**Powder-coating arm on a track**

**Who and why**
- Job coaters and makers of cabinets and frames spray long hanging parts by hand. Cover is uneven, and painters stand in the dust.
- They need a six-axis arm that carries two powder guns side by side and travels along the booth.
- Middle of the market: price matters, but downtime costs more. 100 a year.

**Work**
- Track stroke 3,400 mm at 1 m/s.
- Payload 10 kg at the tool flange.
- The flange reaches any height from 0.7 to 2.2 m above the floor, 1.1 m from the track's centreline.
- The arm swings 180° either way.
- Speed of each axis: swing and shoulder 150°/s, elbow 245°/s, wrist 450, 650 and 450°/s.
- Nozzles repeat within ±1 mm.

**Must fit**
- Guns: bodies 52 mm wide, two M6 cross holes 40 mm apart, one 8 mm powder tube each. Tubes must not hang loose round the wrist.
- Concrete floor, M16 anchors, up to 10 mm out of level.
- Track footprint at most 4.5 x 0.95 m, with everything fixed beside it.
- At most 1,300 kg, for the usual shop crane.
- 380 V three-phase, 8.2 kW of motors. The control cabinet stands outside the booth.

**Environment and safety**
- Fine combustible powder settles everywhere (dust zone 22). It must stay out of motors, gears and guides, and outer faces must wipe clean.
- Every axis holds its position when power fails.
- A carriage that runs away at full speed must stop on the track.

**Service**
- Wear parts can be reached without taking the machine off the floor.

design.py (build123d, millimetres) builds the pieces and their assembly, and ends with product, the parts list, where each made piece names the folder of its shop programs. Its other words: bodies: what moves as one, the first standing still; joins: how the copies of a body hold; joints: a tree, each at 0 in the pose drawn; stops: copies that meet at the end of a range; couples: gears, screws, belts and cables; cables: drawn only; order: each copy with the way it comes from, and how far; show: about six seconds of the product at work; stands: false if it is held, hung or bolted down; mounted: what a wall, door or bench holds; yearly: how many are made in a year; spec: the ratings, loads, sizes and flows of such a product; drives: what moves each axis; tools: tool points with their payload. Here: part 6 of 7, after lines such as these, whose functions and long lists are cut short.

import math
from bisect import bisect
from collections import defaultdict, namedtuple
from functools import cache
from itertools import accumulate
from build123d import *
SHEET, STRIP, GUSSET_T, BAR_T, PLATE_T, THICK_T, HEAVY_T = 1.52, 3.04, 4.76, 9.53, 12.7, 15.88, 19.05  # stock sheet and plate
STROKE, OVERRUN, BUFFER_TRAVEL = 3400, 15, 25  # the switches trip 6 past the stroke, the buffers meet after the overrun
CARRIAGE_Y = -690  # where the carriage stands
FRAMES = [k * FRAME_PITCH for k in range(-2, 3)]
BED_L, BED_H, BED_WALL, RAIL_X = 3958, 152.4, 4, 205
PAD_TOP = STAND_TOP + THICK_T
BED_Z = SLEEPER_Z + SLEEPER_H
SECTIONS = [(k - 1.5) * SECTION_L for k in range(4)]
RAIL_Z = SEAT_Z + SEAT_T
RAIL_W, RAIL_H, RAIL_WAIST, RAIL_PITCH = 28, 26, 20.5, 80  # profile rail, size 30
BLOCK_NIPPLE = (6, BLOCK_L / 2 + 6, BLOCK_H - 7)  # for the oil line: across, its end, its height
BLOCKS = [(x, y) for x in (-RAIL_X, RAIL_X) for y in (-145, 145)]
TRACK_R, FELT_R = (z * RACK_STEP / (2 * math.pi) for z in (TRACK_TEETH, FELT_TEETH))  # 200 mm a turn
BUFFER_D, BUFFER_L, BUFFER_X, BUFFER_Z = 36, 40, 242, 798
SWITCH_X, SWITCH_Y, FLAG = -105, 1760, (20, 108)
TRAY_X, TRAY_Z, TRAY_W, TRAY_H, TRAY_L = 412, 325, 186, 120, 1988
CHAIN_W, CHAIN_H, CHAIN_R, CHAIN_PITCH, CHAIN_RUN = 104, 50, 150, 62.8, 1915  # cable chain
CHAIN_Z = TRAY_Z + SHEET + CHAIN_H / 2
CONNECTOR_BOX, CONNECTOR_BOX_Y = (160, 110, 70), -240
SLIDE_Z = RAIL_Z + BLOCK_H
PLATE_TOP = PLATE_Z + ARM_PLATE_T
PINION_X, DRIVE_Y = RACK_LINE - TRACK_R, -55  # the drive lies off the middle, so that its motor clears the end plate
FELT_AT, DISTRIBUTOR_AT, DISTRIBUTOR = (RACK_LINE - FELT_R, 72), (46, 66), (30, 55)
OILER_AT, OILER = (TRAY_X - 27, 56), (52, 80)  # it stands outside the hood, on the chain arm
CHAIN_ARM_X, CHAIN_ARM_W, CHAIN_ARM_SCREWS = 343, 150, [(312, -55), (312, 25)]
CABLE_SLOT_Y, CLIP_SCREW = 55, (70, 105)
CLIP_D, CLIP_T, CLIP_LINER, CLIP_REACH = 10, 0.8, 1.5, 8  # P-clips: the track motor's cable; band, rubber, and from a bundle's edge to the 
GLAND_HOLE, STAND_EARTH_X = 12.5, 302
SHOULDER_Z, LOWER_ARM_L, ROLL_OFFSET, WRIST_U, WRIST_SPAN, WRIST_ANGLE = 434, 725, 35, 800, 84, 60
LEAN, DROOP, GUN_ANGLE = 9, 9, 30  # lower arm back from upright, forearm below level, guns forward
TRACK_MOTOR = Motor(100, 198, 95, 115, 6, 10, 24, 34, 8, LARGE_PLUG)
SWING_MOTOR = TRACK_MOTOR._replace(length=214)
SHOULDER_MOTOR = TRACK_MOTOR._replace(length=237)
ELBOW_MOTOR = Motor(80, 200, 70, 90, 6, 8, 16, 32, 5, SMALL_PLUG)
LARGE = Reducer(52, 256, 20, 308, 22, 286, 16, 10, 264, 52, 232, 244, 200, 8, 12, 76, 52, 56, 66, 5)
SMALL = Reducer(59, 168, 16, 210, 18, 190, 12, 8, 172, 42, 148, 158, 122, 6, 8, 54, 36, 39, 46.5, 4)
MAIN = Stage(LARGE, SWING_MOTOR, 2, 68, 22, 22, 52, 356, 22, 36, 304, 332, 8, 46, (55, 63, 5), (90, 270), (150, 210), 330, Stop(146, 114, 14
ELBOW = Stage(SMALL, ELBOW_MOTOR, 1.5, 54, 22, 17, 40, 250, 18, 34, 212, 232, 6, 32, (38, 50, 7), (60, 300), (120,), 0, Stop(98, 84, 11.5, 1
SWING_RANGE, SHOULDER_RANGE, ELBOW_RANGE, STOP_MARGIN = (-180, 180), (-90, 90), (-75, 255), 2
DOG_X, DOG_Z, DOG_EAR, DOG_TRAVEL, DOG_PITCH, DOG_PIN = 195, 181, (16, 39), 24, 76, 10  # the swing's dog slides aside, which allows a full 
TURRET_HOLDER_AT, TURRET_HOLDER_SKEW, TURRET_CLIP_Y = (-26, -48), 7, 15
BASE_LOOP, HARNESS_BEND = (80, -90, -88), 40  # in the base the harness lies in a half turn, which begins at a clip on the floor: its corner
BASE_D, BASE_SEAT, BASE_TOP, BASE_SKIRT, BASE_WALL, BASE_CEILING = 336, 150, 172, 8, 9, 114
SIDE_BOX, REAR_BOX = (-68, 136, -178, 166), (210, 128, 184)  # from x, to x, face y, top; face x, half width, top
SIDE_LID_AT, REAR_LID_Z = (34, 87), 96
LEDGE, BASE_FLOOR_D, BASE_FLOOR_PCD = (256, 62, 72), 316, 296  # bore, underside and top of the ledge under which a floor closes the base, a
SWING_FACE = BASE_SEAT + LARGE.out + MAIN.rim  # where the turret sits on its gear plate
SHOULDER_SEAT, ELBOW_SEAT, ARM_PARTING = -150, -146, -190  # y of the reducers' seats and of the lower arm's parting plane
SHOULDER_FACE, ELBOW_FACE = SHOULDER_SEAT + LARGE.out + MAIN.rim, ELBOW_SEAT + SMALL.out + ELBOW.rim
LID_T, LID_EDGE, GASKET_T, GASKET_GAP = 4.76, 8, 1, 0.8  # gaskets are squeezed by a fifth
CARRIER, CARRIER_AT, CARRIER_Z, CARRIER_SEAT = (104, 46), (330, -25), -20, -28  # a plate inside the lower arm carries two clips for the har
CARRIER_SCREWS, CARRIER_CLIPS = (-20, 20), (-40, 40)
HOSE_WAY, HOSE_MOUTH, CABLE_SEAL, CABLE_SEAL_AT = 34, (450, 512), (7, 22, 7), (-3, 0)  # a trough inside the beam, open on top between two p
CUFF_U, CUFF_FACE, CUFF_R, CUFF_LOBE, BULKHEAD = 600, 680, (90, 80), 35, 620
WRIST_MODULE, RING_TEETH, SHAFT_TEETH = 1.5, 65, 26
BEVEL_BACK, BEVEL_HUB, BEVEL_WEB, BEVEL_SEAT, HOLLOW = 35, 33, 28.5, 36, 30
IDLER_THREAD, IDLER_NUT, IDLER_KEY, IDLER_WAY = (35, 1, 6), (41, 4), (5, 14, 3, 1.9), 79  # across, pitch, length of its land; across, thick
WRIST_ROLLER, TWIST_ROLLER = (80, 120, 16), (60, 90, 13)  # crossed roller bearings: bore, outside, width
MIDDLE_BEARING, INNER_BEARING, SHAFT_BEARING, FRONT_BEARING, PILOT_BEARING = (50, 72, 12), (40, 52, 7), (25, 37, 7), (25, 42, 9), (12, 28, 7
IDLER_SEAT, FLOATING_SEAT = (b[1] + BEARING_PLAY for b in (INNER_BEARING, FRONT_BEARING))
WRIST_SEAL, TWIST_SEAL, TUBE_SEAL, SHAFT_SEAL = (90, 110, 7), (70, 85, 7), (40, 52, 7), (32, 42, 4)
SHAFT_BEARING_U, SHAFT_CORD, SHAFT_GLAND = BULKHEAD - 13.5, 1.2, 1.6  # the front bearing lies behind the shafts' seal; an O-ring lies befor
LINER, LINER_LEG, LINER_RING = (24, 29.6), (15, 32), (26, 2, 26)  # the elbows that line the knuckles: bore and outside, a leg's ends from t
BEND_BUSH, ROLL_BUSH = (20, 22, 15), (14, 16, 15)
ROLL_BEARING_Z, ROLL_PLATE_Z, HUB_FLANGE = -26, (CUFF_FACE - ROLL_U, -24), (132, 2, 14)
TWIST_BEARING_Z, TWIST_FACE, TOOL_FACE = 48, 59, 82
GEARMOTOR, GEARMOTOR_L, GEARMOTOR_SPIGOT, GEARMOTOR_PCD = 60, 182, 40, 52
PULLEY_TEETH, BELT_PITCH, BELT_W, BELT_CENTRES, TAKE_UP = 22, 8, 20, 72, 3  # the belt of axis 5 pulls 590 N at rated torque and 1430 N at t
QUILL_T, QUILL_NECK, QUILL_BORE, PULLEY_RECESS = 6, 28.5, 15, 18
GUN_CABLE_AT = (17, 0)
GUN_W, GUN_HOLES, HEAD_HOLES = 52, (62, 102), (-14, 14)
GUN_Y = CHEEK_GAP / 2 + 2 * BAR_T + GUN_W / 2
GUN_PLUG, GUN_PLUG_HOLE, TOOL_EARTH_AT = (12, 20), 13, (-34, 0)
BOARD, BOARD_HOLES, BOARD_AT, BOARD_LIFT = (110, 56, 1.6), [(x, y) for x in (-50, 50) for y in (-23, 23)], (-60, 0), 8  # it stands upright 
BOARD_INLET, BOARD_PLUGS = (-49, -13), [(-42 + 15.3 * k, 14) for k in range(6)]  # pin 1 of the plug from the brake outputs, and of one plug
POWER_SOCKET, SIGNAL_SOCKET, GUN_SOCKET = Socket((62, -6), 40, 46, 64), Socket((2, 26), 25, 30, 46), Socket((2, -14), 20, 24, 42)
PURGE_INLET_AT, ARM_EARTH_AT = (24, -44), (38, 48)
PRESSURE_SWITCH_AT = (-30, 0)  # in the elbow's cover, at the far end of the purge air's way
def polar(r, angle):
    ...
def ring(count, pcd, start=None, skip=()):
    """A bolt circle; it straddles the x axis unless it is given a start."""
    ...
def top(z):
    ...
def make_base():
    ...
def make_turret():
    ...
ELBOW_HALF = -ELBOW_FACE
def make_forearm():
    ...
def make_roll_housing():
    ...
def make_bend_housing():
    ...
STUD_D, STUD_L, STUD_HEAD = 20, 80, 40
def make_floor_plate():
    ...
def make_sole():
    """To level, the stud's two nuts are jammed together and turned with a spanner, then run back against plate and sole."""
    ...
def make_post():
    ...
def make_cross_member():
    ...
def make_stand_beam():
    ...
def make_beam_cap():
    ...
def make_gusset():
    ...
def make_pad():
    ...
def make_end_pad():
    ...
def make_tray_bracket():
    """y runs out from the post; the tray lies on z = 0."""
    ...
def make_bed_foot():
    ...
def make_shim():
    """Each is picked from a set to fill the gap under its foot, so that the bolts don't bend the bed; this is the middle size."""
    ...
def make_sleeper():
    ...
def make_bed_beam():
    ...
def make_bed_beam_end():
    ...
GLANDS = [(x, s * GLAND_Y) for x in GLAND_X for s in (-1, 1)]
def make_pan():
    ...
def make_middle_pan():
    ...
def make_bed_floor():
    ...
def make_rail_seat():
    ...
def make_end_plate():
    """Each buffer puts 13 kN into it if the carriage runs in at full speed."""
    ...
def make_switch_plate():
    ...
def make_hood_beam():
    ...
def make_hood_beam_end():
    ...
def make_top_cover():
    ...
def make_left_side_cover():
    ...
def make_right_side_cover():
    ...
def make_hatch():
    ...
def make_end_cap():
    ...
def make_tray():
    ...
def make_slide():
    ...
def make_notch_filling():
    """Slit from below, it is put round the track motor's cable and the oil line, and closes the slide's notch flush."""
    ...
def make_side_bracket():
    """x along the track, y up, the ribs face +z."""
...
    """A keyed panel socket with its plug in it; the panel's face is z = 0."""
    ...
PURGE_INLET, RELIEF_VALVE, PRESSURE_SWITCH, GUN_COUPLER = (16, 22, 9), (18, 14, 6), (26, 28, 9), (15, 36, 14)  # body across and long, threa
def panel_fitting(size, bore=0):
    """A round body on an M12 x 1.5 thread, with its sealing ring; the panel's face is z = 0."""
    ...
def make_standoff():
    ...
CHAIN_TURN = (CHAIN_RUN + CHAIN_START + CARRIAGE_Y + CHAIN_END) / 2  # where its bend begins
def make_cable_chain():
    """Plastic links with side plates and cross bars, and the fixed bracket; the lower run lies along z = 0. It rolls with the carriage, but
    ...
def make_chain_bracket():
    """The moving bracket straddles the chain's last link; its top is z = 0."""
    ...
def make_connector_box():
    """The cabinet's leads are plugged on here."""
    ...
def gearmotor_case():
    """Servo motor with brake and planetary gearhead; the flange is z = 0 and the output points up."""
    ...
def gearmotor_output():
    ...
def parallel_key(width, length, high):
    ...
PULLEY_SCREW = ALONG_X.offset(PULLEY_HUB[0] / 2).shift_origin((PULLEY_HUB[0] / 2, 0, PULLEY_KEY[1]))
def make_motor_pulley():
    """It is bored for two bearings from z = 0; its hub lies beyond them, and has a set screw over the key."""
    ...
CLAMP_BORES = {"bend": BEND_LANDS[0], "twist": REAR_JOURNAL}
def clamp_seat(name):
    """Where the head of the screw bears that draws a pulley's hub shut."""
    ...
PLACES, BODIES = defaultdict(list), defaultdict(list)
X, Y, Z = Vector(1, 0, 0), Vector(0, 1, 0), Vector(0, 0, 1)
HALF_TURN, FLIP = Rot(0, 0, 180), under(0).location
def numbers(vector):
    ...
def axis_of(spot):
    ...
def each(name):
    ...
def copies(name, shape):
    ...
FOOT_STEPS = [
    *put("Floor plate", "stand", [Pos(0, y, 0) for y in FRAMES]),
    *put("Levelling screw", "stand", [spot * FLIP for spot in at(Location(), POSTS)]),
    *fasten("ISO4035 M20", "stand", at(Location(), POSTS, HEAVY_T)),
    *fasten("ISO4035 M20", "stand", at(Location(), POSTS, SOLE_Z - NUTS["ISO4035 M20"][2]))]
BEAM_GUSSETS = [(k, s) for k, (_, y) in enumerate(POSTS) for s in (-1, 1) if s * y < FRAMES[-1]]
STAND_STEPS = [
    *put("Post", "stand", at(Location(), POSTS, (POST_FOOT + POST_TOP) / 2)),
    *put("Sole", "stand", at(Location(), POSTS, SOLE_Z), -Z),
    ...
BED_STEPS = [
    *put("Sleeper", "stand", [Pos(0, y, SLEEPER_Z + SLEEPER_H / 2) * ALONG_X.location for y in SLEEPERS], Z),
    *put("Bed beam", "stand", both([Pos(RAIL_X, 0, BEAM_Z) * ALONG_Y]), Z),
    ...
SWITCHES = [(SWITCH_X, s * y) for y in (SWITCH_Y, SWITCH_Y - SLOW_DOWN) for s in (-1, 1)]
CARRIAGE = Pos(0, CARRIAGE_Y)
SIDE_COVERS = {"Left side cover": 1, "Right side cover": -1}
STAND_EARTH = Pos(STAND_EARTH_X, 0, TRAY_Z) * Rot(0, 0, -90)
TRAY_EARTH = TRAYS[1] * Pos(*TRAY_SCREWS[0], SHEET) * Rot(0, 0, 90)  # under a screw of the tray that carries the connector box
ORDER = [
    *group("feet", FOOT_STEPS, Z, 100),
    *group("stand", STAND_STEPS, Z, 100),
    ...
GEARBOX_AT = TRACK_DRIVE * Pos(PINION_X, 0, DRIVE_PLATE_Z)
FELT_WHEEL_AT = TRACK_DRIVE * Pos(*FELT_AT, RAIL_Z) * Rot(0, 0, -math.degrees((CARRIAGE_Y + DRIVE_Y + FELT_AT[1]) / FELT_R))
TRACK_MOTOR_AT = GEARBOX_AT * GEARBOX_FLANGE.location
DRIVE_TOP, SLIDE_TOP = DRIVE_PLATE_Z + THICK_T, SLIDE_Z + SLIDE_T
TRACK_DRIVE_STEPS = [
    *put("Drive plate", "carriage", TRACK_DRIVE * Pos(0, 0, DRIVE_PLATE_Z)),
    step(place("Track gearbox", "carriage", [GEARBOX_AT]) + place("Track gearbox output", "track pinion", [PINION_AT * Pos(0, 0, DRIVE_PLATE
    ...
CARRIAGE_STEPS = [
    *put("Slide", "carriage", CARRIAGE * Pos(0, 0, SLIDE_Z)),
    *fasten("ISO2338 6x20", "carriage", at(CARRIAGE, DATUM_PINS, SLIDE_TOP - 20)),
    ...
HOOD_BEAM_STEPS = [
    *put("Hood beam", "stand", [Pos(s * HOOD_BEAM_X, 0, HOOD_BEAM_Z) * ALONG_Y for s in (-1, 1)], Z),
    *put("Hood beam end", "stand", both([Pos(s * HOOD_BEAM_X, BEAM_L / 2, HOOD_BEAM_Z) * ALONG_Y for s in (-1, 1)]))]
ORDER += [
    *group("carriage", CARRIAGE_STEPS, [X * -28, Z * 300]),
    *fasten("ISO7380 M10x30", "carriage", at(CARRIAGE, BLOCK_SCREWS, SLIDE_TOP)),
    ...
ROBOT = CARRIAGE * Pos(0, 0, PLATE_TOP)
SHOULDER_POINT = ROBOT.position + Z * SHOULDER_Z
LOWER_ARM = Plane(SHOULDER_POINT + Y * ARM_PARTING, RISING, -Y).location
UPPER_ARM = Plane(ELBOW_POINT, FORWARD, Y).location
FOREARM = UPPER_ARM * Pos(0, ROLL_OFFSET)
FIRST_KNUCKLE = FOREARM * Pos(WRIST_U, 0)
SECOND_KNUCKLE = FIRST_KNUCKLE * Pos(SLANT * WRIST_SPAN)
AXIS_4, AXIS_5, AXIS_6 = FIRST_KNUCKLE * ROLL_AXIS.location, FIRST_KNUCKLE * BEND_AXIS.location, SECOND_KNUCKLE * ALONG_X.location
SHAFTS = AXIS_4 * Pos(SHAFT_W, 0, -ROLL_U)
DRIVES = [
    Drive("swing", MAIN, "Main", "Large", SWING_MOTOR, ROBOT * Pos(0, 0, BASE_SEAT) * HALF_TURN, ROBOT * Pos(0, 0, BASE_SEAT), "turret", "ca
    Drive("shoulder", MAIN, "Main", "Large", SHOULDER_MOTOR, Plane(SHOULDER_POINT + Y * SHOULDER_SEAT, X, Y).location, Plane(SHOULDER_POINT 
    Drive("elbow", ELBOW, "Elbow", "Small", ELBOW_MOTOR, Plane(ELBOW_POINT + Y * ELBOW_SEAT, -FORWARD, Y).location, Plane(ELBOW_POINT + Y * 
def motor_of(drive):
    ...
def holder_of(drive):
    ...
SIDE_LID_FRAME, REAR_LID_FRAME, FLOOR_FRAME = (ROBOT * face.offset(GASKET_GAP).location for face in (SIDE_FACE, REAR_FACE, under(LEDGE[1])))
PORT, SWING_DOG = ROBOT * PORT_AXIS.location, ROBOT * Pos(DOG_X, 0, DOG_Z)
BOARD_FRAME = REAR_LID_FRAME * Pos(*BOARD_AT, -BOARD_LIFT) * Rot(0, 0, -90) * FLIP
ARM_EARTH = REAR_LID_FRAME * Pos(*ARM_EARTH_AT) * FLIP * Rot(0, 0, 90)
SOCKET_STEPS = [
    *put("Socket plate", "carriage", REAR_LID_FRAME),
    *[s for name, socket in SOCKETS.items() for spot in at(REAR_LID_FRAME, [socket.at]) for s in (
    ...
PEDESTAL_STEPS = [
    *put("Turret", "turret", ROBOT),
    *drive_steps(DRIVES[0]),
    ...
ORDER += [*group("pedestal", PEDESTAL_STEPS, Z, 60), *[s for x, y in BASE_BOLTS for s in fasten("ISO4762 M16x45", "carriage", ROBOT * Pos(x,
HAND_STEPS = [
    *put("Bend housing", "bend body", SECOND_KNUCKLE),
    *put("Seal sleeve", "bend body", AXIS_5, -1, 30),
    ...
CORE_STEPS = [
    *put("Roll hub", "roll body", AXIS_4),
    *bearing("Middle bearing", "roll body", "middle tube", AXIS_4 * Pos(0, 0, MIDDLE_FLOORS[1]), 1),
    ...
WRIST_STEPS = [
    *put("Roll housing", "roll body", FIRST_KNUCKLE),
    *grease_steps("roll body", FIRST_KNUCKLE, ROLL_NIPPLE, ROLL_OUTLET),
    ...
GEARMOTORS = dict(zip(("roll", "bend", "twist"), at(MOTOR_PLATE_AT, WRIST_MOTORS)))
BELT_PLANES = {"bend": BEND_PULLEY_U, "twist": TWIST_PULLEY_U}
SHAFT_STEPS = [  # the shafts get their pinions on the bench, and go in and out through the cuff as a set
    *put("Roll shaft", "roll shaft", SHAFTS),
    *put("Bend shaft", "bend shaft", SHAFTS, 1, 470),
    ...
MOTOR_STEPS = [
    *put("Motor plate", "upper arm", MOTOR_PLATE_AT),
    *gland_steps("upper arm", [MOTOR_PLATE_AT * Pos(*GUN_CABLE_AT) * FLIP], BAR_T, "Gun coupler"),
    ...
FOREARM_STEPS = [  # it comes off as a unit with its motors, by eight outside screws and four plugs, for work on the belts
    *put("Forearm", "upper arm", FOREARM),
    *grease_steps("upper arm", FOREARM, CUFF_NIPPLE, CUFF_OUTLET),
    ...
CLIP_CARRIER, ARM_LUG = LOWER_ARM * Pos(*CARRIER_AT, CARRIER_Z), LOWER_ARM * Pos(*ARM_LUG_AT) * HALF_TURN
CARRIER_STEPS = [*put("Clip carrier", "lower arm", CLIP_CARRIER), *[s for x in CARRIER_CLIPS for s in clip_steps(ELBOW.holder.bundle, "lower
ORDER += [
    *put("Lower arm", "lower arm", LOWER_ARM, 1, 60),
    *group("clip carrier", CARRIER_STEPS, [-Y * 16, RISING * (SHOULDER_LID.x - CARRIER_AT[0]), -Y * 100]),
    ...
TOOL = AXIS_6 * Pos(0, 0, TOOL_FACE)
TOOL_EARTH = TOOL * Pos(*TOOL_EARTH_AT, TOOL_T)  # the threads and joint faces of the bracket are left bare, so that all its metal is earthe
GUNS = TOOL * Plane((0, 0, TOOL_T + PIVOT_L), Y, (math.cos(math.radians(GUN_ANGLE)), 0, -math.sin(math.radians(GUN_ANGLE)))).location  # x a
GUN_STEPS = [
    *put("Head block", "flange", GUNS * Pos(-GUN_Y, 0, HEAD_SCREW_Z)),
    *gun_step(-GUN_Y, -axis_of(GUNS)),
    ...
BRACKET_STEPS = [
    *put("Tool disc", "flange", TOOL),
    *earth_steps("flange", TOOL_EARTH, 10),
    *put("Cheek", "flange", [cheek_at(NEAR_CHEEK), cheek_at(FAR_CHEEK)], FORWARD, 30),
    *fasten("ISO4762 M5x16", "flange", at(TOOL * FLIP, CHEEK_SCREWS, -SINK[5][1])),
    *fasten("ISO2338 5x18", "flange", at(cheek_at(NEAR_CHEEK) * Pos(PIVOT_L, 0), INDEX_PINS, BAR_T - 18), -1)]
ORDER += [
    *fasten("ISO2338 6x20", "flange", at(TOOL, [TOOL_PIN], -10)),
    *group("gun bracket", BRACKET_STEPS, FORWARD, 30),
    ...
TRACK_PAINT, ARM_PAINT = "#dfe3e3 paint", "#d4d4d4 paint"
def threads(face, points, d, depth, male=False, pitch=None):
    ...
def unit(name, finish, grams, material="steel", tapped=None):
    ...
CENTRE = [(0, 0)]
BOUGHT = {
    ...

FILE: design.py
    "Earth lug": unit("bare ring terminal 4 mm2, M5", "tin", 1.5, "copper, tinned"),
    **{f"{n} shaft ring": unit(f"O-ring {size[0]}x{SHAFT_CORD} FKM", "black rubber", 0.1, "rubber FKM") | {"flexible": True} for n, size in (("Roll", ROLL_BUSH), ("Bend", BEND_BUSH))},
    "Liner ring": unit("O-ring {}x{} NBR".format(*LINER_RING), "black rubber", 0.3, "rubber NBR") | {"flexible": True},
    "Grease nipple": unit("grease nipple DIN 71412 A, M8 taper thread", "zinc steel", 5, tapped=threads(top(0), CENTRE, 8, 6.5, True)),
    "Standoff": unit("hexagon standoff M3x8, male and female", "nickel", 2, "brass", threads(top(0), CENTRE, 3, 4, True) + threads(top(BOARD_LIFT), CENTRE, 3, 6)),
    "Wrist gearmotor": unit(name := "servo gearmotor 380 V 400 W 16:1, hollow keyed output, with 24 V brake, absolute encoder and M15 hybrid socket", "black paint", 2400, "aluminium", threads(top(0), ring(4, GEARMOTOR_PCD), 5, 12)),
    "Wrist gearmotor output": unit(name, "steel", 250),
    "Gearhead key": unit("parallel key DIN 6885 A 5x5x40", "steel", 8),
    "Pulley key": unit("parallel key DIN 6885 A 5x5x25", "steel", 5),
    "Idler key": unit("low parallel key DIN 6885-3 A 5x3x14", "steel", 1.5),
    "Belt": unit("polyurethane timing belt with carbon cords 320-8M-20, working pull 2400 N", "black rubber", 30, "rubber"),
    "Motor pulley": unit(f"steel timing pulley 8M, {PULLEY_TEETH} teeth, one flange, bored to order: 14 with keyway, and 37 N7 for bearings", "steel", 300, tapped=threads(PULLEY_SCREW, CENTRE, 4, 5.7)),
    **{f"{n.capitalize()} pulley": unit(f"steel timing pulley 8M, {PULLEY_TEETH} teeth, one flange, clamp hub {bore:.0f} for 80 N m", "steel", 360, tapped=threads(clamp_seat(n).offset(-6), CENTRE, 5, 12)) for n, bore in CLAMP_BORES.items()},
    "Roll bush": unit("wrapped PTFE bush {}x{}x{}".format(*ROLL_BUSH), "bronze", 5),
    "Bend bush": unit("wrapped PTFE bush {}x{}x{}".format(*BEND_BUSH), "bronze", 8),
    "Gun body": unit(name := "automatic electrostatic powder gun, dense-phase, 100 kV from 12 V 1.2 A", "#222222 plastic", 260, "PA6"),
    "Gun barrel": unit(name, "#e2c21c plastic", 330, "PA6"),
    "Gun nozzle nut": unit(name, "#222222 plastic", 35, "PA6"),
    "Gun nozzle": unit(name, "#ededed plastic", 10, "PTFE"),
    "Gun hose stub": unit(name, "#222222 plastic", 15, "PA6")}
for motor, watts, grams in (("Track", 1500, 6000), ("Swing", 2000, 6900), ("Shoulder", 2500, 8000), ("Elbow", 1000, 3900)):
    name = f"AC servo motor 380 V {watts} W 3000 rpm (6000 at most), dust-tight IP65 Ex tc, with 24 V brake, absolute encoder and {'M15' if motor == 'Elbow' else 'M23'} hybrid socket"
    BOUGHT |= {f"{motor} motor": unit(name, "black paint", round(0.75 * grams), "aluminium"), f"{motor} motor rotor": unit(name, "steel", round(0.25 * grams))}
for kind, r, grams in (("Large", LARGE, (8200, 14500, 1500)), ("Small", SMALL, (3300, 5000, 650))):
    name = f"hollow cycloidal reducer {r.flange}, {r.ratio}:1, with main bearings and seals"
    BOUGHT |= {f"{kind} reducer case": unit(name, ARM_PAINT, grams[0], tapped=threads(top(r.flange_t), ring(r.count, r.pcd), r.screw, r.flange_t)),
               f"{kind} reducer carrier": unit(name, "steel", grams[1]),
               f"{kind} reducer input": unit(name, "steel", grams[2], tapped=threads(top(r.out - 2), ring(6, r.input_pcd), r.input_screw, 14))}
BEARINGS = {"Wrist": ("crossed roller bearing", WRIST_ROLLER, 700), "Twist": ("crossed roller bearing", TWIST_ROLLER, 300), "Middle": ("sealed ball bearing 6910 C3,", MIDDLE_BEARING, 135),
            "Inner": ("sealed ball bearing 6808 C3,", INNER_BEARING, 33), "Idler": ("angular contact ball bearing 71808, 25 degrees, matched,", INNER_BEARING, 31),
            "Front shaft": ("sealed ball bearing 6905,", FRONT_BEARING, 42), "Pilot": ("ball bearing 16001,", PILOT_BEARING, 19)}
for which, (kind, size, grams) in BEARINGS.items():
    BOUGHT |= {f"{which} bearing {side} ring": unit("{} {}x{}x{}".format(kind, *size), "steel", round(share * grams)) for side, share in (("outer", 0.6), ("inner", 0.4))}
BOUGHT |= {f"{which} bearing {side} ring": {"bought": f"BEARING {number}"} for which, number in (("Shaft", 6805), ("Pulley", 6805)) for side in ("outer", "inner")}
BOUGHT |= {f"{which} seal": unit("shaft seal {}x{}x{} NBR".format(*size), "black rubber", size[0] // 3, "rubber NBR") for which, size in (("Wrist", WRIST_SEAL), ("Twist", TWIST_SEAL), ("Tube", TUBE_SEAL), ("Shaft", SHAFT_SEAL), ("Cable", CABLE_SEAL),
                                                                                                                                      ("Main gear", MAIN.seal), ("Elbow gear", ELBOW.seal))}


# ================================================================ joins
def nearest(name, other, how, count=1):
    """Joins each copy to the nearest copies of another piece."""
    def ranked(spot):
        return sorted(zip(each(other), PLACES[other]), key=lambda pair: (pair[1].position - spot.position).length)
    return [[copy, mate, how] for copy, spot in zip(each(name), PLACES[name]) for mate, _ in ranked(spot)[:count]]


def seated(name, seats, how="press"):
    """Joins the copies, in their order, to these pieces."""
    return [[copy, f"{seat}-1", how] for copy, seat in zip(each(name), seats)]


JOINS = [
    *nearest("Sole", "Post", "weld"), *nearest("Post", "Stand beam", "weld"), *nearest("Beam cap", "Stand beam", "weld"), *nearest("Gusset", "Post", "weld"), *nearest("Tray bracket", "Post", "weld"),
    *[join for join in nearest("Cross member", "Post", "weld", 2) if join[0] in each("Cross member")[:len(FRAMES)]],
    *nearest("Cross member", "Stand beam", "weld", 2)[2 * len(FRAMES):],
    *nearest("Gusset", "Stand beam", "weld")[:len(BEAM_GUSSETS)], *nearest("Gusset", "Cross member", "weld")[len(BEAM_GUSSETS):],
    *nearest("Pad", "Stand beam", "weld", 2), *nearest("End pad", "Stand beam", "weld", 2),
    *nearest("Bed foot", "Sleeper", "weld"), *nearest("Sleeper", "Bed beam", "weld", 2), *nearest("Bed beam end", "Bed beam", "weld"), *nearest("Bed floor", "Bed beam", "weld", 2), *nearest("Hood beam end", "Hood beam", "weld"),
    *[[seat, f"Bed beam-{1 + k // len(SECTIONS)}", "weld"] for k, seat in enumerate(each("Rail seat"))],
    *nearest("Main cable tube", "Main gear plate", "press"), ["Elbow cable tube-1", "Elbow gear plate-1", "press"],
    *seated("Dowel 12x30", ["Slide"] * 4 + ["Arm plate"] * 2), *seated("Dowel 6x20", ["Slide"] * 4 + ["Forearm"] * 4 + ["Tool flange"]), *seated("Dowel 5x18", ["Cheek"] * 2),
    *[[f"{n} pinion-1", f"{n} shaft-1", "press"] for n in ("Roll", "Bend", "Twist")], ["Bend gear-1", "Middle tube-1", "press"], ["Twist gear-1", "Inner tube-1", "press"],
    *[[bevel, tube, "press"] for bevel, tube in zip(each("Small bevel"), ("Twist hub-1", "Inner tube-1"))],
    *nearest("Main cable guard", "Main cable tube", "glue"), *seated("Elbow cable guard", ["Elbow cable tube"], "glue"), *seated("Notch filling", ["Slide"], "glue"),
    *[[f"{n.capitalize()} pulley shaft-1", f"Wrist gearmotor output-{k}", "glue"] for k, n in enumerate(BELT_PLANES, 2)],  # keyed, and kept in by retaining compound
    ["Bend pulley-1", "Bend shaft-1", "clamp"], ["Twist pulley-1", "Twist shaft-1", "clamp"], ["Seal sleeve-1", "Bend housing-1", "press"],
    *[[nut, cover, "press"] for nut, cover in zip(each("Clinch nut M3"), [cover for name in SIDE_COVERS for cover in each(name) for _ in range(2)])],
    # bushes and seals are sold over size, and are drawn at the size of their seats
    *nearest("Roll bush", "Bend shaft", "press"), *nearest("Bend bush", "Twist shaft", "press"),
    ["Wrist seal-1", "Bend cap-1", "press"], ["Wrist seal-2", "Roll ring-1", "press"], ["Twist seal-1", "Twist cap-1", "press"], *[[f"{n} seal-1", "Forearm-1", "press"] for n in ("Tube", "Shaft", "Cable")],
    *nearest("Main gear seal", "Main gear plate", "press"), *seated("Elbow gear seal", ["Elbow gear plate"]),
    ["Front shaft bearing inner ring-1", "Twist shaft-1", "press"], ["Shaft bearing outer ring-1", "Forearm-1", "press"], *seated("Pilot bearing outer ring", ["Roll plate"]), *nearest("Pulley bearing outer ring", "Motor pulley", "press"),
    *seated("Middle bearing outer ring", ["Roll hub", "Roll gear"]), *seated("Inner bearing outer ring", ["Middle tube", "Bend gear"])]


# ================================================================ joints
def hinge(name, on, moves, spot, way=1, reach=None):
    return {"name": name, "type": "hinge", "on": on, "moves": moves, "at": numbers(spot.position), "axis": numbers(axis_of(spot) * way), **({"range": reach} if reach else {})}


def couple(follows, drive, ratio, follower, driver, **more):
    return {"follows": follows, "drive": drive, "ratio": round(ratio, 5), "between": [follower, driver], **more}


TRACK_RANGE = [s * (STROKE / 2 + OVERRUN) - CARRIAGE_Y for s in (-1, 1)]  # from buffer to buffer
WRIST_RATIO = RING_TEETH / SHAFT_TEETH
JOINTS = [
    {"name": "track", "type": "slide", "on": "stand", "moves": "carriage", "at": [RAIL_X, CARRIAGE_Y, RAIL_Z + RAIL_H / 2], "axis": [0, 1, 0], "range": TRACK_RANGE},
    hinge("swing", "carriage", "turret", DRIVES[0].seat, 1, list(SWING_RANGE)),
    hinge("shoulder", "turret", "lower arm", DRIVES[1].seat, -1, [a + LEAN for a in SHOULDER_RANGE]),
    hinge("elbow", "lower arm", "upper arm", DRIVES[2].seat, 1, [a + LEAN + DROOP for a in ELBOW_RANGE]),  # folded right back, the forearm meets the turret, which the controller forbids
    hinge("roll", "upper arm", "roll body", AXIS_4 * Pos(0, 0, ROLL_BEARING_Z + 8), 1, [-200, 200]),
    hinge("bend", "roll body", "bend body", AXIS_5 * Pos(0, 0, BEVEL_BACK + 8), 1, [-150, 150]),
    hinge("twist", "bend body", "flange", AXIS_6 * Pos(0, 0, TWIST_BEARING_Z + 6), 1, [-400, 400]),
    {"name": "swing dog", "type": "slide", "on": "carriage", "moves": "swing dog", "at": numbers(SWING_DOG.position), "axis": [0, 1, 0], "range": [-DOG_TRAVEL, DOG_TRAVEL]},
    hinge("track pinion", "carriage", "track pinion", GEARBOX_AT),
    hinge("track motor", "carriage", "track motor", TRACK_MOTOR_AT),
    hinge("felt pinion", "carriage", "felt pinion", FELT_WHEEL_AT),
    *[hinge(f"{d.name} input", d.plate_body, f"{d.name} input", d.seat) for d in DRIVES],
    *[hinge(f"{d.name} motor", d.plate_body, f"{d.name} motor", motor_of(d)) for d in DRIVES],
    hinge("middle tube", "roll body", "middle tube", AXIS_4),
    hinge("inner tube", "middle tube", "inner tube", AXIS_4),
    hinge("idler", "bend body", "idler", AXIS_5 * Pos(0, 0, WRIST_SPAN / 2)),
    hinge("roll shaft", "upper arm", "roll shaft", SHAFTS * Pos(0, 0, CUFF_FACE)),
    hinge("bend shaft", "roll shaft", "bend shaft", SHAFTS * Pos(0, 0, BULKHEAD)),
    hinge("twist shaft", "bend shaft", "twist shaft", SHAFTS * Pos(0, 0, BULKHEAD)),
    *[hinge(f"{n} motor", "upper arm", f"{n} motor", GEARMOTORS[n]) for n in BELT_PLANES]]
COUPLES = [
    couple("track pinion", "track", -math.degrees(1 / TRACK_R), "Track pinion-1", "Rack-1"),
    couple("felt pinion", "track", -math.degrees(1 / FELT_R), "Felt pinion-1", "Rack-1"),
    couple("track motor", "track pinion", 10, "Track gearbox input-1", "Track gearbox output-1", unit=True),
    *[c for d, k in zip(DRIVES, (1, 2, 1)) for c in (
        couple(f"{d.name} input", d.name, d.stage.reducer.ratio, f"{d.kind} reducer input-{k}", f"{d.kind} reducer {'case' if d.name == 'shoulder' else 'carrier'}-{k}", unit=True),
        couple(f"{d.name} motor", f"{d.name} input", -d.stage.wheel / d.stage.pinion, f"{d.size} pinion-{k}", f"{d.size} centre gear-{k}"))],
    couple("middle tube", "bend", 1, "Big bevel-2", "Big bevel-1"),
    couple("idler", "twist", 1, "Idler tube-1", "Small bevel-1"),
    couple("inner tube", "idler", 1, "Small bevel-2", "Idler bevel-1"),
    couple("roll shaft", "roll", -WRIST_RATIO, "Roll pinion-1", "Roll gear-1"),
    couple("bend shaft", "middle tube", -WRIST_RATIO, "Bend pinion-1", "Bend gear-1"),
    couple("twist shaft", "inner tube", -WRIST_RATIO, "Twist pinion-1", "Twist gear-1"),
    *[{"follows": f"{n} motor", "drive": f"{n} shaft", "between": [f"Motor pulley-{k}", f"{n.capitalize()} pulley-1"], "belt": f"Belt-{k}"} for k, n in enumerate(BELT_PLANES, 1)]]


# ================================================================ cables
def cable(d, finish, *legs):
    """A cable through corners, which are rounded to 3.5 diameters or to a radius given after them; a leg is (body, frame, corners in that frame)."""
    corners = [(body, (frame * Pos(*p[:3])).position) for body, frame, points in legs for p in points]
    radii = [(*p, 3.5 * d)[3] for _, _, points in legs for p in points]
    ways = [(b - a).normalized() for (_, a), (_, b) in zip(corners, corners[1:])]
    through = [(*corners[0], ways[0])]
    for (body, p), radius, before, after in zip(corners[1:], radii[1:], ways, ways[1:]):
        back = radius * math.tan(math.radians(before.get_angle(after) / 2))
        through += [(body, p - before * back, before), (body, p + after * back, after)] if back > 1 else [(body, p, after)]
    through.append((*corners[-1], ways[-1]))
    apart = [a for a, b in zip(through, through[1:]) if a[1] != b[1]] + through[-1:]
    return {"d": d, "finish": finish, "through": [[body, numbers(p), numbers(way)] for body, p, way in apart]}


WORLD = Location()
SOCKET_X, BOX_FACE, UPPER_RUN = REAR_BOX[0] + GASKET_GAP + LID_T, CONNECTOR_BOX_Y + CONNECTOR_BOX[1] / 2, CHAIN_Z + 2 * CHAIN_R
HARNESS_Z, ARCH_BEND, ARM_TURN_Z = LEDGE[1] - GASKET_GAP + holder_face(MAIN), 52, 44  # the harness's height in the base, its radius under the turret's dome, and its turns under the lower arm's lids
# the cables' places in their bundle; on axis 1 it moves aside for the two thickest
ELBOW_LANE, WRIST_LANES, GUN_LANE, SWITCH_LANE, EARTH_LANE = polar(7.5, 180), [polar(8.6, a) for a in (-32, 32, 96)], polar(8.6, -96), (1, 0), polar(10.5, 137)
TURRET_LANES, LANE_SHIFT = [(-7.2, 10.6), (7.2, 10.6)], -6
TURRET_HOLDER, SWING_TOP, ELBOW_TOP = holder_of(DRIVES[0]) * HALF_TURN, SWING_FACE + MAIN.thick - MAIN.rim, ELBOW_FACE + ELBOW.thick - ELBOW.rim  # the tops are those of the gear plates
ARM_CLIP_Z, ELBOW_CLIP_Z = CARRIER_Z + BAR_T + holder_face(ELBOW), ELBOW_TOP + ELBOW.holder.high
ELBOW_MIDDLE = sum(ELBOW_RANGE) / 2 + LEAN + DROOP  # the elbow stands so far from the middle of its range, where the harness lies untwisted


def along_chain(x):
    """From the connector box through the chain to its moving end."""
    bend = [(TRAY_X + x, CHAIN_TURN + y, CHAIN_Z + CHAIN_R + z, CHAIN_R) for y, z in (polar(CHAIN_R / math.cos(math.radians(15)), a) for a in range(-75, 90, 30))]
    return ("stand", WORLD, [(TRAY_X + x, BOX_FACE, CHAIN_Z), *bend])


def lead_in(d, x, at, length, finish="black rubber"):
    """Out of the chain, up the far side of the carriage and over its plate to a plug on the base."""
    y, z, lane, out = at[0], PLATE_TOP + REAR_LID_Z + at[1], TRAY_X + x, SOCKET_X + length
    rise = [(lane, -150, UPPER_RUN), (lane, -150, UPPER_RUN + 140), (lane, y + 200, PLATE_TOP - 80), (lane - 30, y + 200, z), (out + 3.6 * d, y + 5 * d, z), (out + 3.6 * d, y, z), (out, y, z)]
    return cable(d, finish, along_chain(x), ("carriage", CARRIAGE, [(lane, CHAIN_END, UPPER_RUN), *rise]))


def up_the_arm(lane, stations, socket=POWER_SOCKET):
    """From a socket through the hollow reducers of so many axes; the lane is its place in the bundle."""
    (u, v), (front, side, back) = lane, BASE_LOOP
    y, z = v + (LANE_SHIFT if stations > 1 else 0), HARNESS_Z - u
    start = (socket.at[0] - y * (socket is POWER_SOCKET), REAR_LID_Z + socket.at[1] - u * (socket is POWER_SOCKET))
    edge, over = (172, 27) if socket is SIGNAL_SOCKET else (140, 22)
    leave = [(front + y, *start, ARCH_BEND - y)] if socket is POWER_SOCKET else [(186, *start), *((x, start[0], HARNESS_Z + over) for x in (edge, front + y))]
    loop = [*((*p, z, HARNESS_BEND + y) for p in ((front + y, side - y), (back - y, side - y), (back - y, y))), (u, y, z, u - back - HARNESS_BEND)]
    arch, high = ARCH_BEND - y, MAIN.holder.high - y
    rise, fall = (s * (CLIP_WIDE / 2 + arch) - TURRET_CLIP_Y for s in (-1, 1))
    legs = [("carriage", ROBOT, [(SOCKET_X - 16, *start), *leave, *loop, (u, y, BASE_SEAT)]),
            ("turret", ROBOT, [(u, y, SWING_TOP + 20, 400)]), ("turret", TURRET_HOLDER, [(u, rise, high, arch), (u, fall, high, arch)])]
    if stations > 1:
        clip = holder_of(DRIVES[0]) * holder_clips(MAIN)[1][1].offset(holder_face(ELBOW)).location
        legs += [("turret", clip, [(-v, v - HARNESS_BEND - CLIP_WIDE, -u, HARNESS_BEND - v), (-v, CLIP_WIDE / 2, -u)]), ("turret", ROBOT, [(u - 7, SHOULDER_FACE + 14, SHOULDER_Z + v)]),
                 ("lower arm", Plane(SHOULDER_POINT + Y * ARM_PARTING, Z, -Y).location, [(v, -u, -14), (v, -u, ARM_TURN_Z - v, HARNESS_BEND - v)])]
    if stations > 2:
        clips = [(CARRIER_AT[0] + x + s * 12, CARRIER_AT[1] - u, ARM_CLIP_Z - v) for x, s in zip(CARRIER_CLIPS, (-1, 1))]
        legs += [("lower arm", LOWER_ARM, [*clips, (LOWER_ARM_L - v, -u, ARM_TURN_Z - v, HARNESS_BEND - v), (LOWER_ARM_L - v, -u, -18)])]
    return legs


def into_elbow(d, finish, lane, over, points, *legs, socket=POWER_SOCKET):
    """Along the elbow's axis to the clip in its cover, in an arch over to that x and y, and back through the points."""
    u, v = lane
    mouth, end, steps = (UPPER_ARM.inverse() * LOWER_ARM * Pos(LOWER_ARM_L - v, -u, -18)).position, ELBOW_CLIP_Z - CLIP_WIDE / 2, 4
    run = [Vector(mouth.X, mouth.Y, mouth.Z + (end - mouth.Z) * k / steps).rotate(Axis.Z, -ELBOW_MIDDLE * k / steps) for k in range(1, steps + 1)]
    arch = [(*p, end + CLIP_WIDE + 3.5 * d) for p in ((run[-1].X, run[-1].Y), over)]
    return cable(d, finish, *up_the_arm(lane, 3, socket), ("upper arm", UPPER_ARM, [*map(tuple, run), *arch, *points]), *legs)


def into_gearmotor(lane, motor, behind, over):
    """With the elbow's clip open, it is long enough for the forearm to be drawn off to its plugs."""
    (w, v), plug = motor, MOTOR_FACE_U - behind - GEARMOTOR_L
    return into_elbow(7, "orange rubber", lane, over, [(x, w + ROLL_OFFSET, v) for x in (PLUG_TURN, plug)])

def coil(centre, r, start, pitch, turns):
    """The corners of a coiled length about a line along the forearm."""
    return [(start + pitch * k / 4, centre + y, z, r) for k in range(4 * turns + 1) for y, z in [polar(r * math.sqrt(2) + 0.2, 90 * k - 45)]]


def into_plug(drive, reach):
    x, y, z = motor_plug(drive.motor)
    return drive.plate_body, motor_of(drive), [(x - reach, y, z), (x, y, z)]


PLUG_TURN, COUPLER_Y, GUN_FORK = -11, ROLL_OFFSET + GUN_CABLE_AT[0], (0, 0, 60)
GUN_COIL, KNUCKLE_BEND = coil(-19, 22, 328, 12, 5), 70
BREAKOUT, SIGNAL_BACK = (POWER_SOCKET.at[0] - 16, POWER_SOCKET.at[1] + 8, -36), (*SIGNAL_SOCKET.at, LID_T - 16)
TRACK_LANE, CLIP_Y, CLIP_Z = TRAY_X - 28, CLIP_SCREW[1] - CLIP_D / 2 - CLIP_REACH, SLIDE_TOP + CLIP_T + CLIP_LINER + CLIP_D / 2
OIL_X, OIL_Y, OIL_Z, OIL_LANE = DISTRIBUTOR_AT[0], DRIVE_Y + DISTRIBUTOR_AT[1], RAIL_Z + BLOCK_NIPPLE[2], CABLE_SLOT_Y - 9


def behind_sockets(d, *points):
    return cable(d, "black rubber", ("carriage", REAR_LID_FRAME, points))


def board_lead(d, pin, middle, *points):
    """From the middle of a plug on the board."""
    return cable(d, "black rubber", ("carriage", BOARD_FRAME, [(pin[0] + middle, -pin[1], z) for z in (BOARD[2] + 1, 24)]), ("carriage", REAR_LID_FRAME, points))


def switch_lead(switch, gland):
    """Along the pans, out through a gland, and across under the bed to the connector box."""
    (x, y), s, aside = gland, math.copysign(1, gland[1]), (SWITCH_X - gland[0]) / 5
    inside = [(*switch, RAIL_Z + STRIP - 32), (*switch, BED_Z + 80), (x, switch[1], BED_Z + 40), (x, switch[1], BED_Z + 4), (x, y + 130 * s, BED_Z + 4), (x, y + 50 * s, BED_Z + 23), (x, y, BED_Z + 23), (x, y, PAD_TOP + 10 - aside)]
    drop, z = CHAIN_ARM_X - 4 - aside, CHAIN_Z + 10 * s - aside
    return cable(5, "black rubber", ("stand", WORLD, [*inside, (drop, y, PAD_TOP + 10 - aside), (drop, y, z), (CHAIN_ARM_X, BOX_FACE, z)]))


def oil_line(*points):
    return cable(4, "clear", ("carriage", CARRIAGE, points))


def block_line(x, y):
    """Under the slide to a guide block; those of the near rail pass round the flag."""
    side, end = math.copysign(1, x), math.copysign(1, y)
    way = [(x, OIL_Y + 4 * end)] if side > 0 else [(SWITCH_X / 2, end * (FLAG[1] / 2 + 12)), (x, end * (FLAG[1] / 2 + 12))]
    return oil_line(*((*p, OIL_Z) for p in [(OIL_X + side * (DISTRIBUTOR[0] / 2 - 0.5), OIL_Y + 4 * end), *way, (x, y - end * BLOCK_NIPPLE[1])]))


def earth_lead(body, terminal, frame, points):
    mouth = EARTH_L - EARTH_B / 2
    return cable(3, "#9acd32 plastic", (body, terminal, [(x, 0, TOOTHED_T + EARTH_TUBE / 2) for x in (mouth, mouth + 12)]), (body, frame, points))


# Supply rails, all from the controller's cabinet, which is left out; it holds the fuses. Its stop button opens the main contactor, which cuts the seven drivers and the brakes' 24 V.
#   motor power: 3 x 380 V from one servo driver for each axis, which guards it against overload; rated (peak) 4.7 (14) A track, 6.1 (19) A swing, 7.4 (22) A shoulder, 3.5 (11) A elbow, 1.4 (4) A each wrist motor
#   brakes: 24 V, 2.3 A for the arm behind the board's 4 A fuse, 0.5 A for the track; encoders: 5 V, 0.1 A each; guns: 12 V, 1.2 A each, from the gun controllers; switches: 24 V, 10 mA each
# Track motor with its brake and encoder: one hybrid cable through the chain to the track driver, which has its own backup cell. Limit and slow-down switches: a lead each to the controller's safety inputs.
# The power socket (30 A a pole) takes the six arm motors and the earth, the signal socket their encoder pairs, the brakes and the pressure switch, and the gun socket the guns.
# Each brake has its own return to its driver's brake output and release button, and its own 39 V suppressor on the board, so that it closes at once. The board's 3.6 V cell backs up the encoders.
# The harness is made up on the bench: the hybrid cables (power cores 1.5 mm2 for swing and shoulder, 1 mm2 for the elbow, 0.5 mm2 for the wrist) part in a moulded breakout behind the sockets.
#   It is threaded lead by lead with its plugs on. At the elbow the three wrist leads go first, then the elbow's (19 + 7 in a bore of 28), then the guns' and the switch's, whose plugs are 15 and 10.
#   Each joint has a clip on both its links, in which the harness is wrapped with rubber tape to size. Between them the leads lie side by side, greased and not tied; they are robot cables for 360 degrees a metre either way.
#   It runs along the swing axis from the base's floor to the turret's dome, along the shoulder's from the back of the turret to the lower arm's lid, and along the elbow's from the other lid to the end of the elbow's cover.
#   The clips are closed with each axis in the middle of its range: the arm square to the track and stretched straight up.
# The guns' cable is parted at a coupler on the motor plate. From there it runs through a coil of five turns, a seal that it turns in and the lined wrist, and forks to the guns' plugs and the bracket's earth lug.
#   The controller keeps the sum of axes 4 to 6 within one turn either way. The coil takes that up by bending; as twist alone it would be 250 degrees a metre over the 1.45 m between coupler and fork.
# Stand, tray, base, lower arm and gun bracket each have an earth lug, and each motor an earth core.
# Clean air passes from the base through the cable tubes, keeps base, turret and arm above the booth's pressure, and leaves by the valve in the elbow's cover.
#   The pressure switch sits beside that valve, so that a leak anywhere opens it; the contactor closes only while it is closed.
# Powder comes to the guns in two 8 mm tubes, over the clamps on the arm's bosses and pads, down the forearm's trough and through the wrist; they are left out with the powder plant
CABLES = [
    lead_in(20, 31, POWER_SOCKET.at, POWER_SOCKET.length), lead_in(12, 13, SIGNAL_SOCKET.at, SIGNAL_SOCKET.length), lead_in(8, 0, GUN_SOCKET.at, GUN_SOCKET.length),
    lead_in(8, -11, PURGE_INLET_AT, PURGE_INLET[1], "blue plastic"),
    cable(10, "orange rubber", along_chain(TRACK_LANE - TRAY_X),
          ("carriage", CARRIAGE, [(TRACK_LANE, CHAIN_END, UPPER_RUN), (TRACK_LANE, -125, UPPER_RUN), (TRACK_LANE, -125, SLIDE_Z + 8), (TRACK_LANE, CABLE_SLOT_Y, SLIDE_Z + 8),
                                  (245, CABLE_SLOT_Y, SLIDE_Z + 8), (200, CABLE_SLOT_Y, CLIP_Z), (125, CLIP_Y, CLIP_Z), (-32, CLIP_Y, CLIP_Z), (-32, CLIP_Y, 760)]),
          ("carriage", TRACK_MOTOR_AT, [(motor_plug(TRACK_MOTOR)[0] - 60, 0, motor_plug(TRACK_MOTOR)[2]), motor_plug(TRACK_MOTOR)])),
    *[switch_lead(switch, gland) for switch, gland in zip(SWITCHES, GLANDS)],
    oil_line((OILER_AT[0], OILER_AT[1] - OILER[0] / 2, CHAIN_TOP + 22), (OILER_AT[0], 0, CHAIN_TOP + 22), (OILER_AT[0] - 20, 0, SLIDE_Z + 8), (OILER_AT[0] - 20, OIL_LANE, SLIDE_Z + 8),
             (245, OIL_LANE, SLIDE_Z + 8), (205, OIL_LANE, SLIDE_TOP + 4), (OIL_X, OIL_Y, SLIDE_TOP + 4), (OIL_X, OIL_Y, DRIVE_TOP + DISTRIBUTOR[1])),
    oil_line((OIL_X + DISTRIBUTOR[0] / 2, OIL_Y, DRIVE_TOP + 11), (FELT_AT[0] - 9, DRIVE_Y + FELT_AT[1], DRIVE_TOP + 11)),
    *[block_line(*block_) for block_ in BLOCKS],
    cable(12, "orange rubber", *up_the_arm(TURRET_LANES[0], 1), ("turret", ROBOT, [(8, 82, 340), (-90, 112, 340)]), into_plug(DRIVES[0], 46)),
    cable(12, "orange rubber", *up_the_arm(TURRET_LANES[1], 1), ("turret", ROBOT, [(23, 84, 340), (-32, 151, 340)]), into_plug(DRIVES[1], 56)),
    into_elbow(10, "orange rubber", ELBOW_LANE, (22, -77), [(18, -92, ELBOW_TOP + motor_plug(ELBOW_MOTOR)[2])], into_plug(DRIVES[2], 36)),
    into_gearmotor(WRIST_LANES[2], WRIST_MOTORS[0], 0, (-25, -54)),
    into_gearmotor(WRIST_LANES[1], WRIST_MOTORS[1], QUILL_T, (-28, 70)),
    into_gearmotor(WRIST_LANES[0], WRIST_MOTORS[2], QUILL_T, (-6, 58)),
    into_elbow(7, "black rubber", GUN_LANE, (50, 50), [(24, COUPLER_Y + 22, 0), (80, COUPLER_Y + 18, 0), (145, COUPLER_Y + 8, 0), (158, COUPLER_Y, 0), (MOTOR_FACE_U - GUN_COUPLER[1], COUPLER_Y, 0)], socket=GUN_SOCKET),
    into_elbow(3, "black rubber", SWITCH_LANE, (-40, 22), [(-40, 22, 140), (*PRESSURE_SWITCH_AT, 140), (*PRESSURE_SWITCH_AT, ELBOW_HALF + GASKET_GAP + ELBOW_BOWL.depth - PRESSURE_SWITCH[1])], socket=SIGNAL_SOCKET),  # its loop lets the cover come off
    cable(3, "#9acd32 plastic", *up_the_arm(EARTH_LANE, 2), ("lower arm", ARM_LUG, [(x, 0, TOOTHED_T + EARTH_TUBE / 2) for x in (EARTH_L + 12, EARTH_L - EARTH_B / 2)])),
    cable(7, "black rubber", ("upper arm", FOREARM, [(MOTOR_FACE_U + GUN_COUPLER[2], *GUN_CABLE_AT), (245, *GUN_CABLE_AT), (272, 4, -10), (294, 2, -22), *GUN_COIL, (414, 2, -6), (432, *CABLE_SEAL_AT), *((u, *CABLE_SEAL_AT) for u in HOSE_MOUTH), (CUFF_U, 0, 0)]),
          ("roll body", FIRST_KNUCKLE, [(0, 0, 0, KNUCKLE_BEND)]), ("bend body", SECOND_KNUCKLE, [(0, 0, 0, KNUCKLE_BEND)]), ("flange", TOOL, [GUN_FORK])),
    *[cable(4, "black rubber", ("flange", TOOL, [GUN_FORK]), ("flange", GUNS, [(2.5 * s, -60, BRIDGE_Z), (2.5 * s, 0, BRIDGE_Z), (s * (GUN_Y - GUN_W / 2 - GUN_PLUG[1]), 0, BRIDGE_Z)])) for s in (-1, 1)],
    earth_lead("flange", TOOL_EARTH, TOOL, [GUN_FORK]),
    *[board_lead(2.5, plug, 3.75, (-30, BREAKOUT[1], BREAKOUT[2]), BREAKOUT) for plug in BOARD_PLUGS],
    board_lead(5, BOARD_INLET, 14, (*SIGNAL_SOCKET.at, -32), SIGNAL_BACK),
    behind_sockets(6, SIGNAL_BACK, (*SIGNAL_SOCKET.at, BREAKOUT[2]), BREAKOUT),
    earth_lead("carriage", ARM_EARTH, REAR_LID_FRAME, [(ARM_EARTH_AT[0], 14, -28), (*POWER_SOCKET.at, -28), (*POWER_SOCKET.at, LID_T - 16)]),
    earth_lead("stand", STAND_EARTH, WORLD, [(STAND_EARTH_X, -110, 462), (352, -130, 462), (352, -160, 381), (352, BOX_FACE, 381)]),
    earth_lead("stand", TRAY_EARTH, WORLD, [(352, BOX_FACE, TRAY_Z + 8)])]

if __name__ == "__main__":
    assembly = Compound(children=[
        *copies("Floor plate", make_floor_plate()),  # Floor plate
        *copies("Levelling screw", standard(f"ISO10642 M{STUD_D}x{STUD_L}")),  # Levelling screw
        *copies("Post", make_post()),  # Post
        *copies("Sole", make_sole()),  # Sole
        *copies("Cross member", make_cross_member()),  # Cross member
        *copies("Stand beam", make_stand_beam()),  # Stand beam
        *copies("Beam cap", make_beam_cap()),  # Beam cap
        *copies("Gusset", make_gusset()),  # Gusset
        *copies("End pad", make_end_pad()),  # End pad
        *copies("Pad", make_pad()),  # Pad
        *copies("Tray bracket", make_tray_bracket()),  # Tray bracket
        *copies("Sleeper", make_sleeper()),  # Sleeper
        *copies("Bed beam", make_bed_beam()),  # Bed beam
        *copies("Bed beam end", make_bed_beam_end()),  # Bed beam end
        *copies("Bed floor", make_bed_floor()),  # Bed floor
        *copies("Bed foot", make_bed_foot()),  # Bed foot
        *copies("Shim", make_shim()),  # Shim
        *copies("Rail seat", make_rail_seat()),  # Rail seat
        *copies("Tray", make_tray()),  # Tray
        *copies("Toothed washer", make_toothed_washer()),  # Toothed washer
        *copies("Earth lug", make_earth_lug()),  # Earth lug
        *copies("Rail", make_rail()),  # Rail
        *copies("Rack", make_rack()),  # Rack
        *copies("Switch plate", make_switch_plate()),  # Switch plate
        *copies("Limit switch", make_limit_switch()),  # Limit switch
        *copies("Switch nut", panel_nut(12, 17, 4)),  # Switch nut
        *copies("Guide block", make_guide_block()),  # Guide block
        *copies("End plate", make_end_plate()),  # End plate
        *copies("Buffer", buffer(BUFFER_D, BUFFER_L, 8, 9)),  # Buffer
        *copies("Drive plate", make_drive_plate()),  # Drive plate
        *copies("Track gearbox", make_track_gearbox()),  # Track gearbox
        *copies("Track gearbox output", make_track_gearbox_output()),  # Track gearbox output
        *copies("Track gearbox input", make_track_gearbox_input()),  # Track gearbox input
        *copies("Track motor", motor_case(TRACK_MOTOR)),  # Track motor
        *copies("Track motor rotor", motor_rotor(TRACK_MOTOR)),  # Track motor rotor
        *copies("Track pinion", make_track_pinion()),  # Track pinion
        *copies("Pinion washer", make_pinion_washer()),  # Pinion washer
        *copies("Felt pinion", make_felt_pinion()),  # Felt pinion
        *copies("Felt pinion axle", make_felt_axle()),  # Felt pinion axle
        *copies("Oiler", on_stud(*OILER)),  # Oiler
        *copies("Distributor", on_stud(*DISTRIBUTOR)),  # Distributor
        *copies("Hanger", make_hanger()),  # Hanger
        *copies("Slide", make_slide()),  # Slide
        *copies("Notch filling", make_notch_filling()),  # Notch filling
        *copies("Side bracket", make_side_bracket()),  # Side bracket
        *copies("Clip band", clip_band(CLIP_D)),  # Clip band
        *copies("Clip liner", clip_liner(CLIP_D)),  # Clip liner
        *copies("Flag", make_flag()),  # Flag
        *copies("Adjusting block", make_adjusting_block()),  # Adjusting block
        *copies("Hood beam", make_hood_beam()),  # Hood beam
        *copies("Hood beam end", make_hood_beam_end()),  # Hood beam end
        *copies("Striker", make_striker()),  # Striker
        *copies("Pan", make_pan()),  # Pan
        *copies("Middle pan", make_middle_pan()),  # Middle pan
        *copies("Gland", make_gland()),  # Gland
        *copies("Gland nut", panel_nut(12, 15, 2.8)),  # Gland nut
        *copies("Left side cover", make_left_side_cover()),  # Left side cover
        *copies("Hatch", make_hatch()),  # Hatch
        *copies("Right side cover", make_right_side_cover()),  # Right side cover
        *copies("Cable chain", make_cable_chain()),  # Cable chain
        *copies("Chain bracket", make_chain_bracket()),  # Chain bracket
        *copies("Connector box", make_connector_box()),  # Connector box
        *copies("Chain arm", make_chain_arm()),  # Chain arm
        *copies("Top cover", make_top_cover()),  # Top cover
        *copies("End cap", make_end_cap()),  # End cap
        *copies("Arm plate", make_arm_plate()),  # Arm plate
        *copies("Socket plate", make_socket_plate()),  # Socket plate
        *copies("Socket plate gasket", make_socket_plate_gasket()),  # Socket plate gasket
        *copies("Power socket", panel_socket(POWER_SOCKET)),  # Power socket
        *copies("Power socket nut", panel_nut(POWER_SOCKET.d, POWER_SOCKET.flats, 4)),  # Power socket nut
        *copies("Socket", panel_socket(SIGNAL_SOCKET)),  # Socket
        *copies("Socket nut", panel_nut(SIGNAL_SOCKET.d, SIGNAL_SOCKET.flats, 4)),  # Socket nut
        *copies("Gun socket", panel_socket(GUN_SOCKET)),  # Gun socket
        *copies("Gun socket nut", panel_nut(GUN_SOCKET.d, GUN_SOCKET.flats, 4)),  # Gun socket nut
        *copies("Purge inlet", panel_fitting(PURGE_INLET, 6)),  # Purge inlet
        *copies("Pressure switch", panel_fitting(PRESSURE_SWITCH)),  # Pressure switch
        *copies("Relief valve", panel_fitting(RELIEF_VALVE, 6)),  # Relief valve
        *copies("Gun coupler", panel_fitting(GUN_COUPLER)),  # Gun coupler
        *copies("Standoff", make_standoff()),  # Standoff
        *copies("Board", make_board()),  # Board
        *copies("Turret", make_turret()),  # Turret
        *copies("Swing motor", motor_case(SWING_MOTOR)),  # Swing motor
        *copies("Swing motor rotor", motor_rotor(SWING_MOTOR)),  # Swing motor rotor
        *copies("Main pinion", make_main_pinion()),  # Main pinion
        *copies("Main gear plate", make_main_gear_plate()),  # Main gear plate
        *copies("Main cable tube", make_main_cable_tube()),  # Main cable tube
        *copies("Main cable guard", make_main_cable_guard()),  # Main cable guard
        *copies("Elbow cable guard", make_elbow_cable_guard()),  # Elbow cable guard
        *copies("Main clip bracket", make_main_clip_bracket()),  # Main clip bracket
        *copies("Elbow clip bracket", make_elbow_clip_bracket()),  # Elbow clip bracket
        *copies("Clip carrier", make_clip_carrier()),  # Clip carrier
        *copies("Main clip band", clip_band(MAIN.holder.bundle)),  # Main clip band
        *copies("Main clip liner", clip_liner(MAIN.holder.bundle)),  # Main clip liner
        *copies("Arm clip band", clip_band(ELBOW.holder.bundle)),  # Arm clip band
        *copies("Arm clip liner", clip_liner(ELBOW.holder.bundle)),  # Arm clip liner
        *copies("Large reducer case", reducer_case(LARGE)),  # Large reducer case
        *copies("Large reducer carrier", reducer_carrier(LARGE)),  # Large reducer carrier
        *copies("Large reducer input", reducer_input(LARGE)),  # Large reducer input
        *copies("Main centre gear", make_main_centre_gear()),  # Main centre gear
        *copies("Main gear seal", lip_seal(MAIN.seal)),  # Main gear seal
        *copies("Elbow gear seal", lip_seal(ELBOW.seal)),  # Elbow gear seal
        *copies("Shoulder stop block", make_shoulder_stop_block()),  # Shoulder stop block
        *copies("Elbow stop block", make_elbow_stop_block()),  # Elbow stop block
        *copies("Swing stop ring", make_swing_stop_ring()),  # Swing stop ring
        *copies("Shoulder stop ring", make_shoulder_stop_ring()),  # Shoulder stop ring
        *copies("Elbow stop ring", make_elbow_stop_ring()),  # Elbow stop ring
        *copies("Swing dog", make_swing_dog()),  # Swing dog
        *copies("Shoulder screw", make_shoulder_screw()),  # Shoulder screw
        *copies("Shoulder motor", motor_case(SHOULDER_MOTOR)),  # Shoulder motor
        *copies("Shoulder motor rotor", motor_rotor(SHOULDER_MOTOR)),  # Shoulder motor rotor
        *copies("Base", make_base()),  # Base
        *copies("Bend housing", make_bend_housing()),  # Bend housing
        *copies("Idler tube", make_idler_tube()),  # Idler tube
        *copies("Idler bearing outer ring", outer_ring(INNER_BEARING)),  # Idler bearing outer ring
        *copies("Idler bearing inner ring", inner_ring(INNER_BEARING)),  # Idler bearing inner ring
        *copies("Idler spacer", make_idler_spacer()),  # Idler spacer
        *copies("Idler ring", make_idler_ring()),  # Idler ring
        *copies("Idler bevel", make_idler_bevel()),  # Idler bevel
        *copies("Idler nut", make_idler_nut()),  # Idler nut
        *copies("Bevel shim", make_bevel_shim()),  # Bevel shim
        *copies("Hub shim", make_hub_shim()),  # Hub shim
        *copies("Idler shim", make_idler_shim()),  # Idler shim
        *copies("Ring shim", make_ring_shim()),  # Ring shim
        *copies("Idler key", parallel_key(*IDLER_KEY[:3])),  # Idler key
        *copies("Seal sleeve", make_seal_sleeve()),  # Seal sleeve
        *copies("Knuckle liner", make_knuckle_liner()),  # Knuckle liner
        *copies("Liner ring", o_ring(HOLLOW - 0.875 * LINER_RING[1], LINER_RING[1])),  # Liner ring
        *copies("Grease nipple", make_grease_nipple()),  # Grease nipple
        *copies("Inner bearing outer ring", outer_ring(INNER_BEARING)),  # Inner bearing outer ring
        *copies("Inner bearing inner ring", inner_ring(INNER_BEARING)),  # Inner bearing inner ring
        *copies("Small bevel", make_small_bevel()),  # Small bevel
        *copies("Bend cap", make_bend_cap()),  # Bend cap
        *copies("Wrist seal", lip_seal(WRIST_SEAL)),  # Wrist seal
        *copies("Wrist bearing outer ring", outer_ring(WRIST_ROLLER)),  # Wrist bearing outer ring
        *copies("Wrist bearing inner ring", inner_ring(WRIST_ROLLER)),  # Wrist bearing inner ring
        *copies("Big bevel", make_big_bevel()),  # Big bevel
        *copies("Twist hub", make_twist_hub()),  # Twist hub
        *copies("Twist bearing outer ring", outer_ring(TWIST_ROLLER)),  # Twist bearing outer ring
        *copies("Twist bearing inner ring", inner_ring(TWIST_ROLLER)),  # Twist bearing inner ring
        *copies("Twist cap", make_twist_cap()),  # Twist cap
        *copies("Twist seal", lip_seal(TWIST_SEAL)),  # Twist seal
        *copies("Tool flange", make_tool_flange()),  # Tool flange
        *copies("Roll hub", make_roll_hub()),  # Roll hub
        *copies("Middle bearing outer ring", outer_ring(MIDDLE_BEARING)),  # Middle bearing outer ring
        *copies("Middle bearing inner ring", inner_ring(MIDDLE_BEARING)),  # Middle bearing inner ring
        *copies("Middle tube", make_middle_tube()),  # Middle tube
        *copies("Inner tube", make_inner_tube()),  # Inner tube
        *copies("Roll housing", make_roll_housing()),  # Roll housing
        *copies("Roll ring", make_roll_ring()),  # Roll ring
        *copies("Roll plate", make_roll_plate()),  # Roll plate
        *copies("Pilot bearing outer ring", outer_ring(PILOT_BEARING)),  # Pilot bearing outer ring
        *copies("Pilot bearing inner ring", inner_ring(PILOT_BEARING)),  # Pilot bearing inner ring
        *copies("Roll gear", make_roll_gear()),  # Roll gear
        *copies("Bend gear", make_bend_gear()),  # Bend gear
        *copies("Twist gear", make_twist_gear()),  # Twist gear
        *copies("Roll shaft", make_roll_shaft()),  # Roll shaft
        *copies("Bend shaft", make_bend_shaft()),  # Bend shaft
        *copies("Roll bush", bush(ROLL_BUSH)),  # Roll bush
        *copies("Twist shaft", make_twist_shaft()),  # Twist shaft
        *copies("Bend bush", bush(BEND_BUSH)),  # Bend bush
        *copies("Motor plate", make_motor_plate()),  # Motor plate
        *copies("Wrist gearmotor", gearmotor_case()),  # Wrist gearmotor
        *copies("Wrist gearmotor output", gearmotor_output()),  # Wrist gearmotor output
        *copies("Bend quill", make_bend_quill()),  # Bend quill
        *copies("Twist quill", make_twist_quill()),  # Twist quill
        *copies("Bend pulley shaft", make_bend_pulley_shaft()),  # Bend pulley shaft
        *copies("Twist pulley shaft", make_twist_pulley_shaft()),  # Twist pulley shaft
        *copies("Pulley bearing outer ring", outer_ring(SHAFT_BEARING)),  # Pulley bearing outer ring
        *copies("Pulley bearing inner ring", inner_ring(SHAFT_BEARING)),  # Pulley bearing inner ring
        *copies("Motor pulley", make_motor_pulley()),  # Motor pulley
        *copies("Forearm", make_forearm()),  # Forearm
        *copies("Cable seal", lip_seal(CABLE_SEAL)),  # Cable seal
        *copies("Front shaft bearing outer ring", outer_ring(FRONT_BEARING)),  # Front shaft bearing outer ring
        *copies("Front shaft bearing inner ring", inner_ring(FRONT_BEARING)),  # Front shaft bearing inner ring
        *copies("Shaft bearing outer ring", outer_ring(SHAFT_BEARING)),  # Shaft bearing outer ring
        *copies("Shaft bearing inner ring", inner_ring(SHAFT_BEARING)),  # Shaft bearing inner ring
        *copies("Tube seal", lip_seal(TUBE_SEAL)),  # Tube seal
        *copies("Shaft seal", lip_seal((SHAFT_SEAL[0], FLOATING_SEAT, SHAFT_SEAL[2]))),  # Shaft seal
        *copies("Roll shaft ring", o_ring(sum(ROLL_BUSH[:2]) / 2, SHAFT_CORD)),  # Roll shaft ring
        *copies("Bend shaft ring", o_ring(sum(BEND_BUSH[:2]) / 2, SHAFT_CORD)),  # Bend shaft ring
        *copies("Twist pinion", make_twist_pinion()),  # Twist pinion
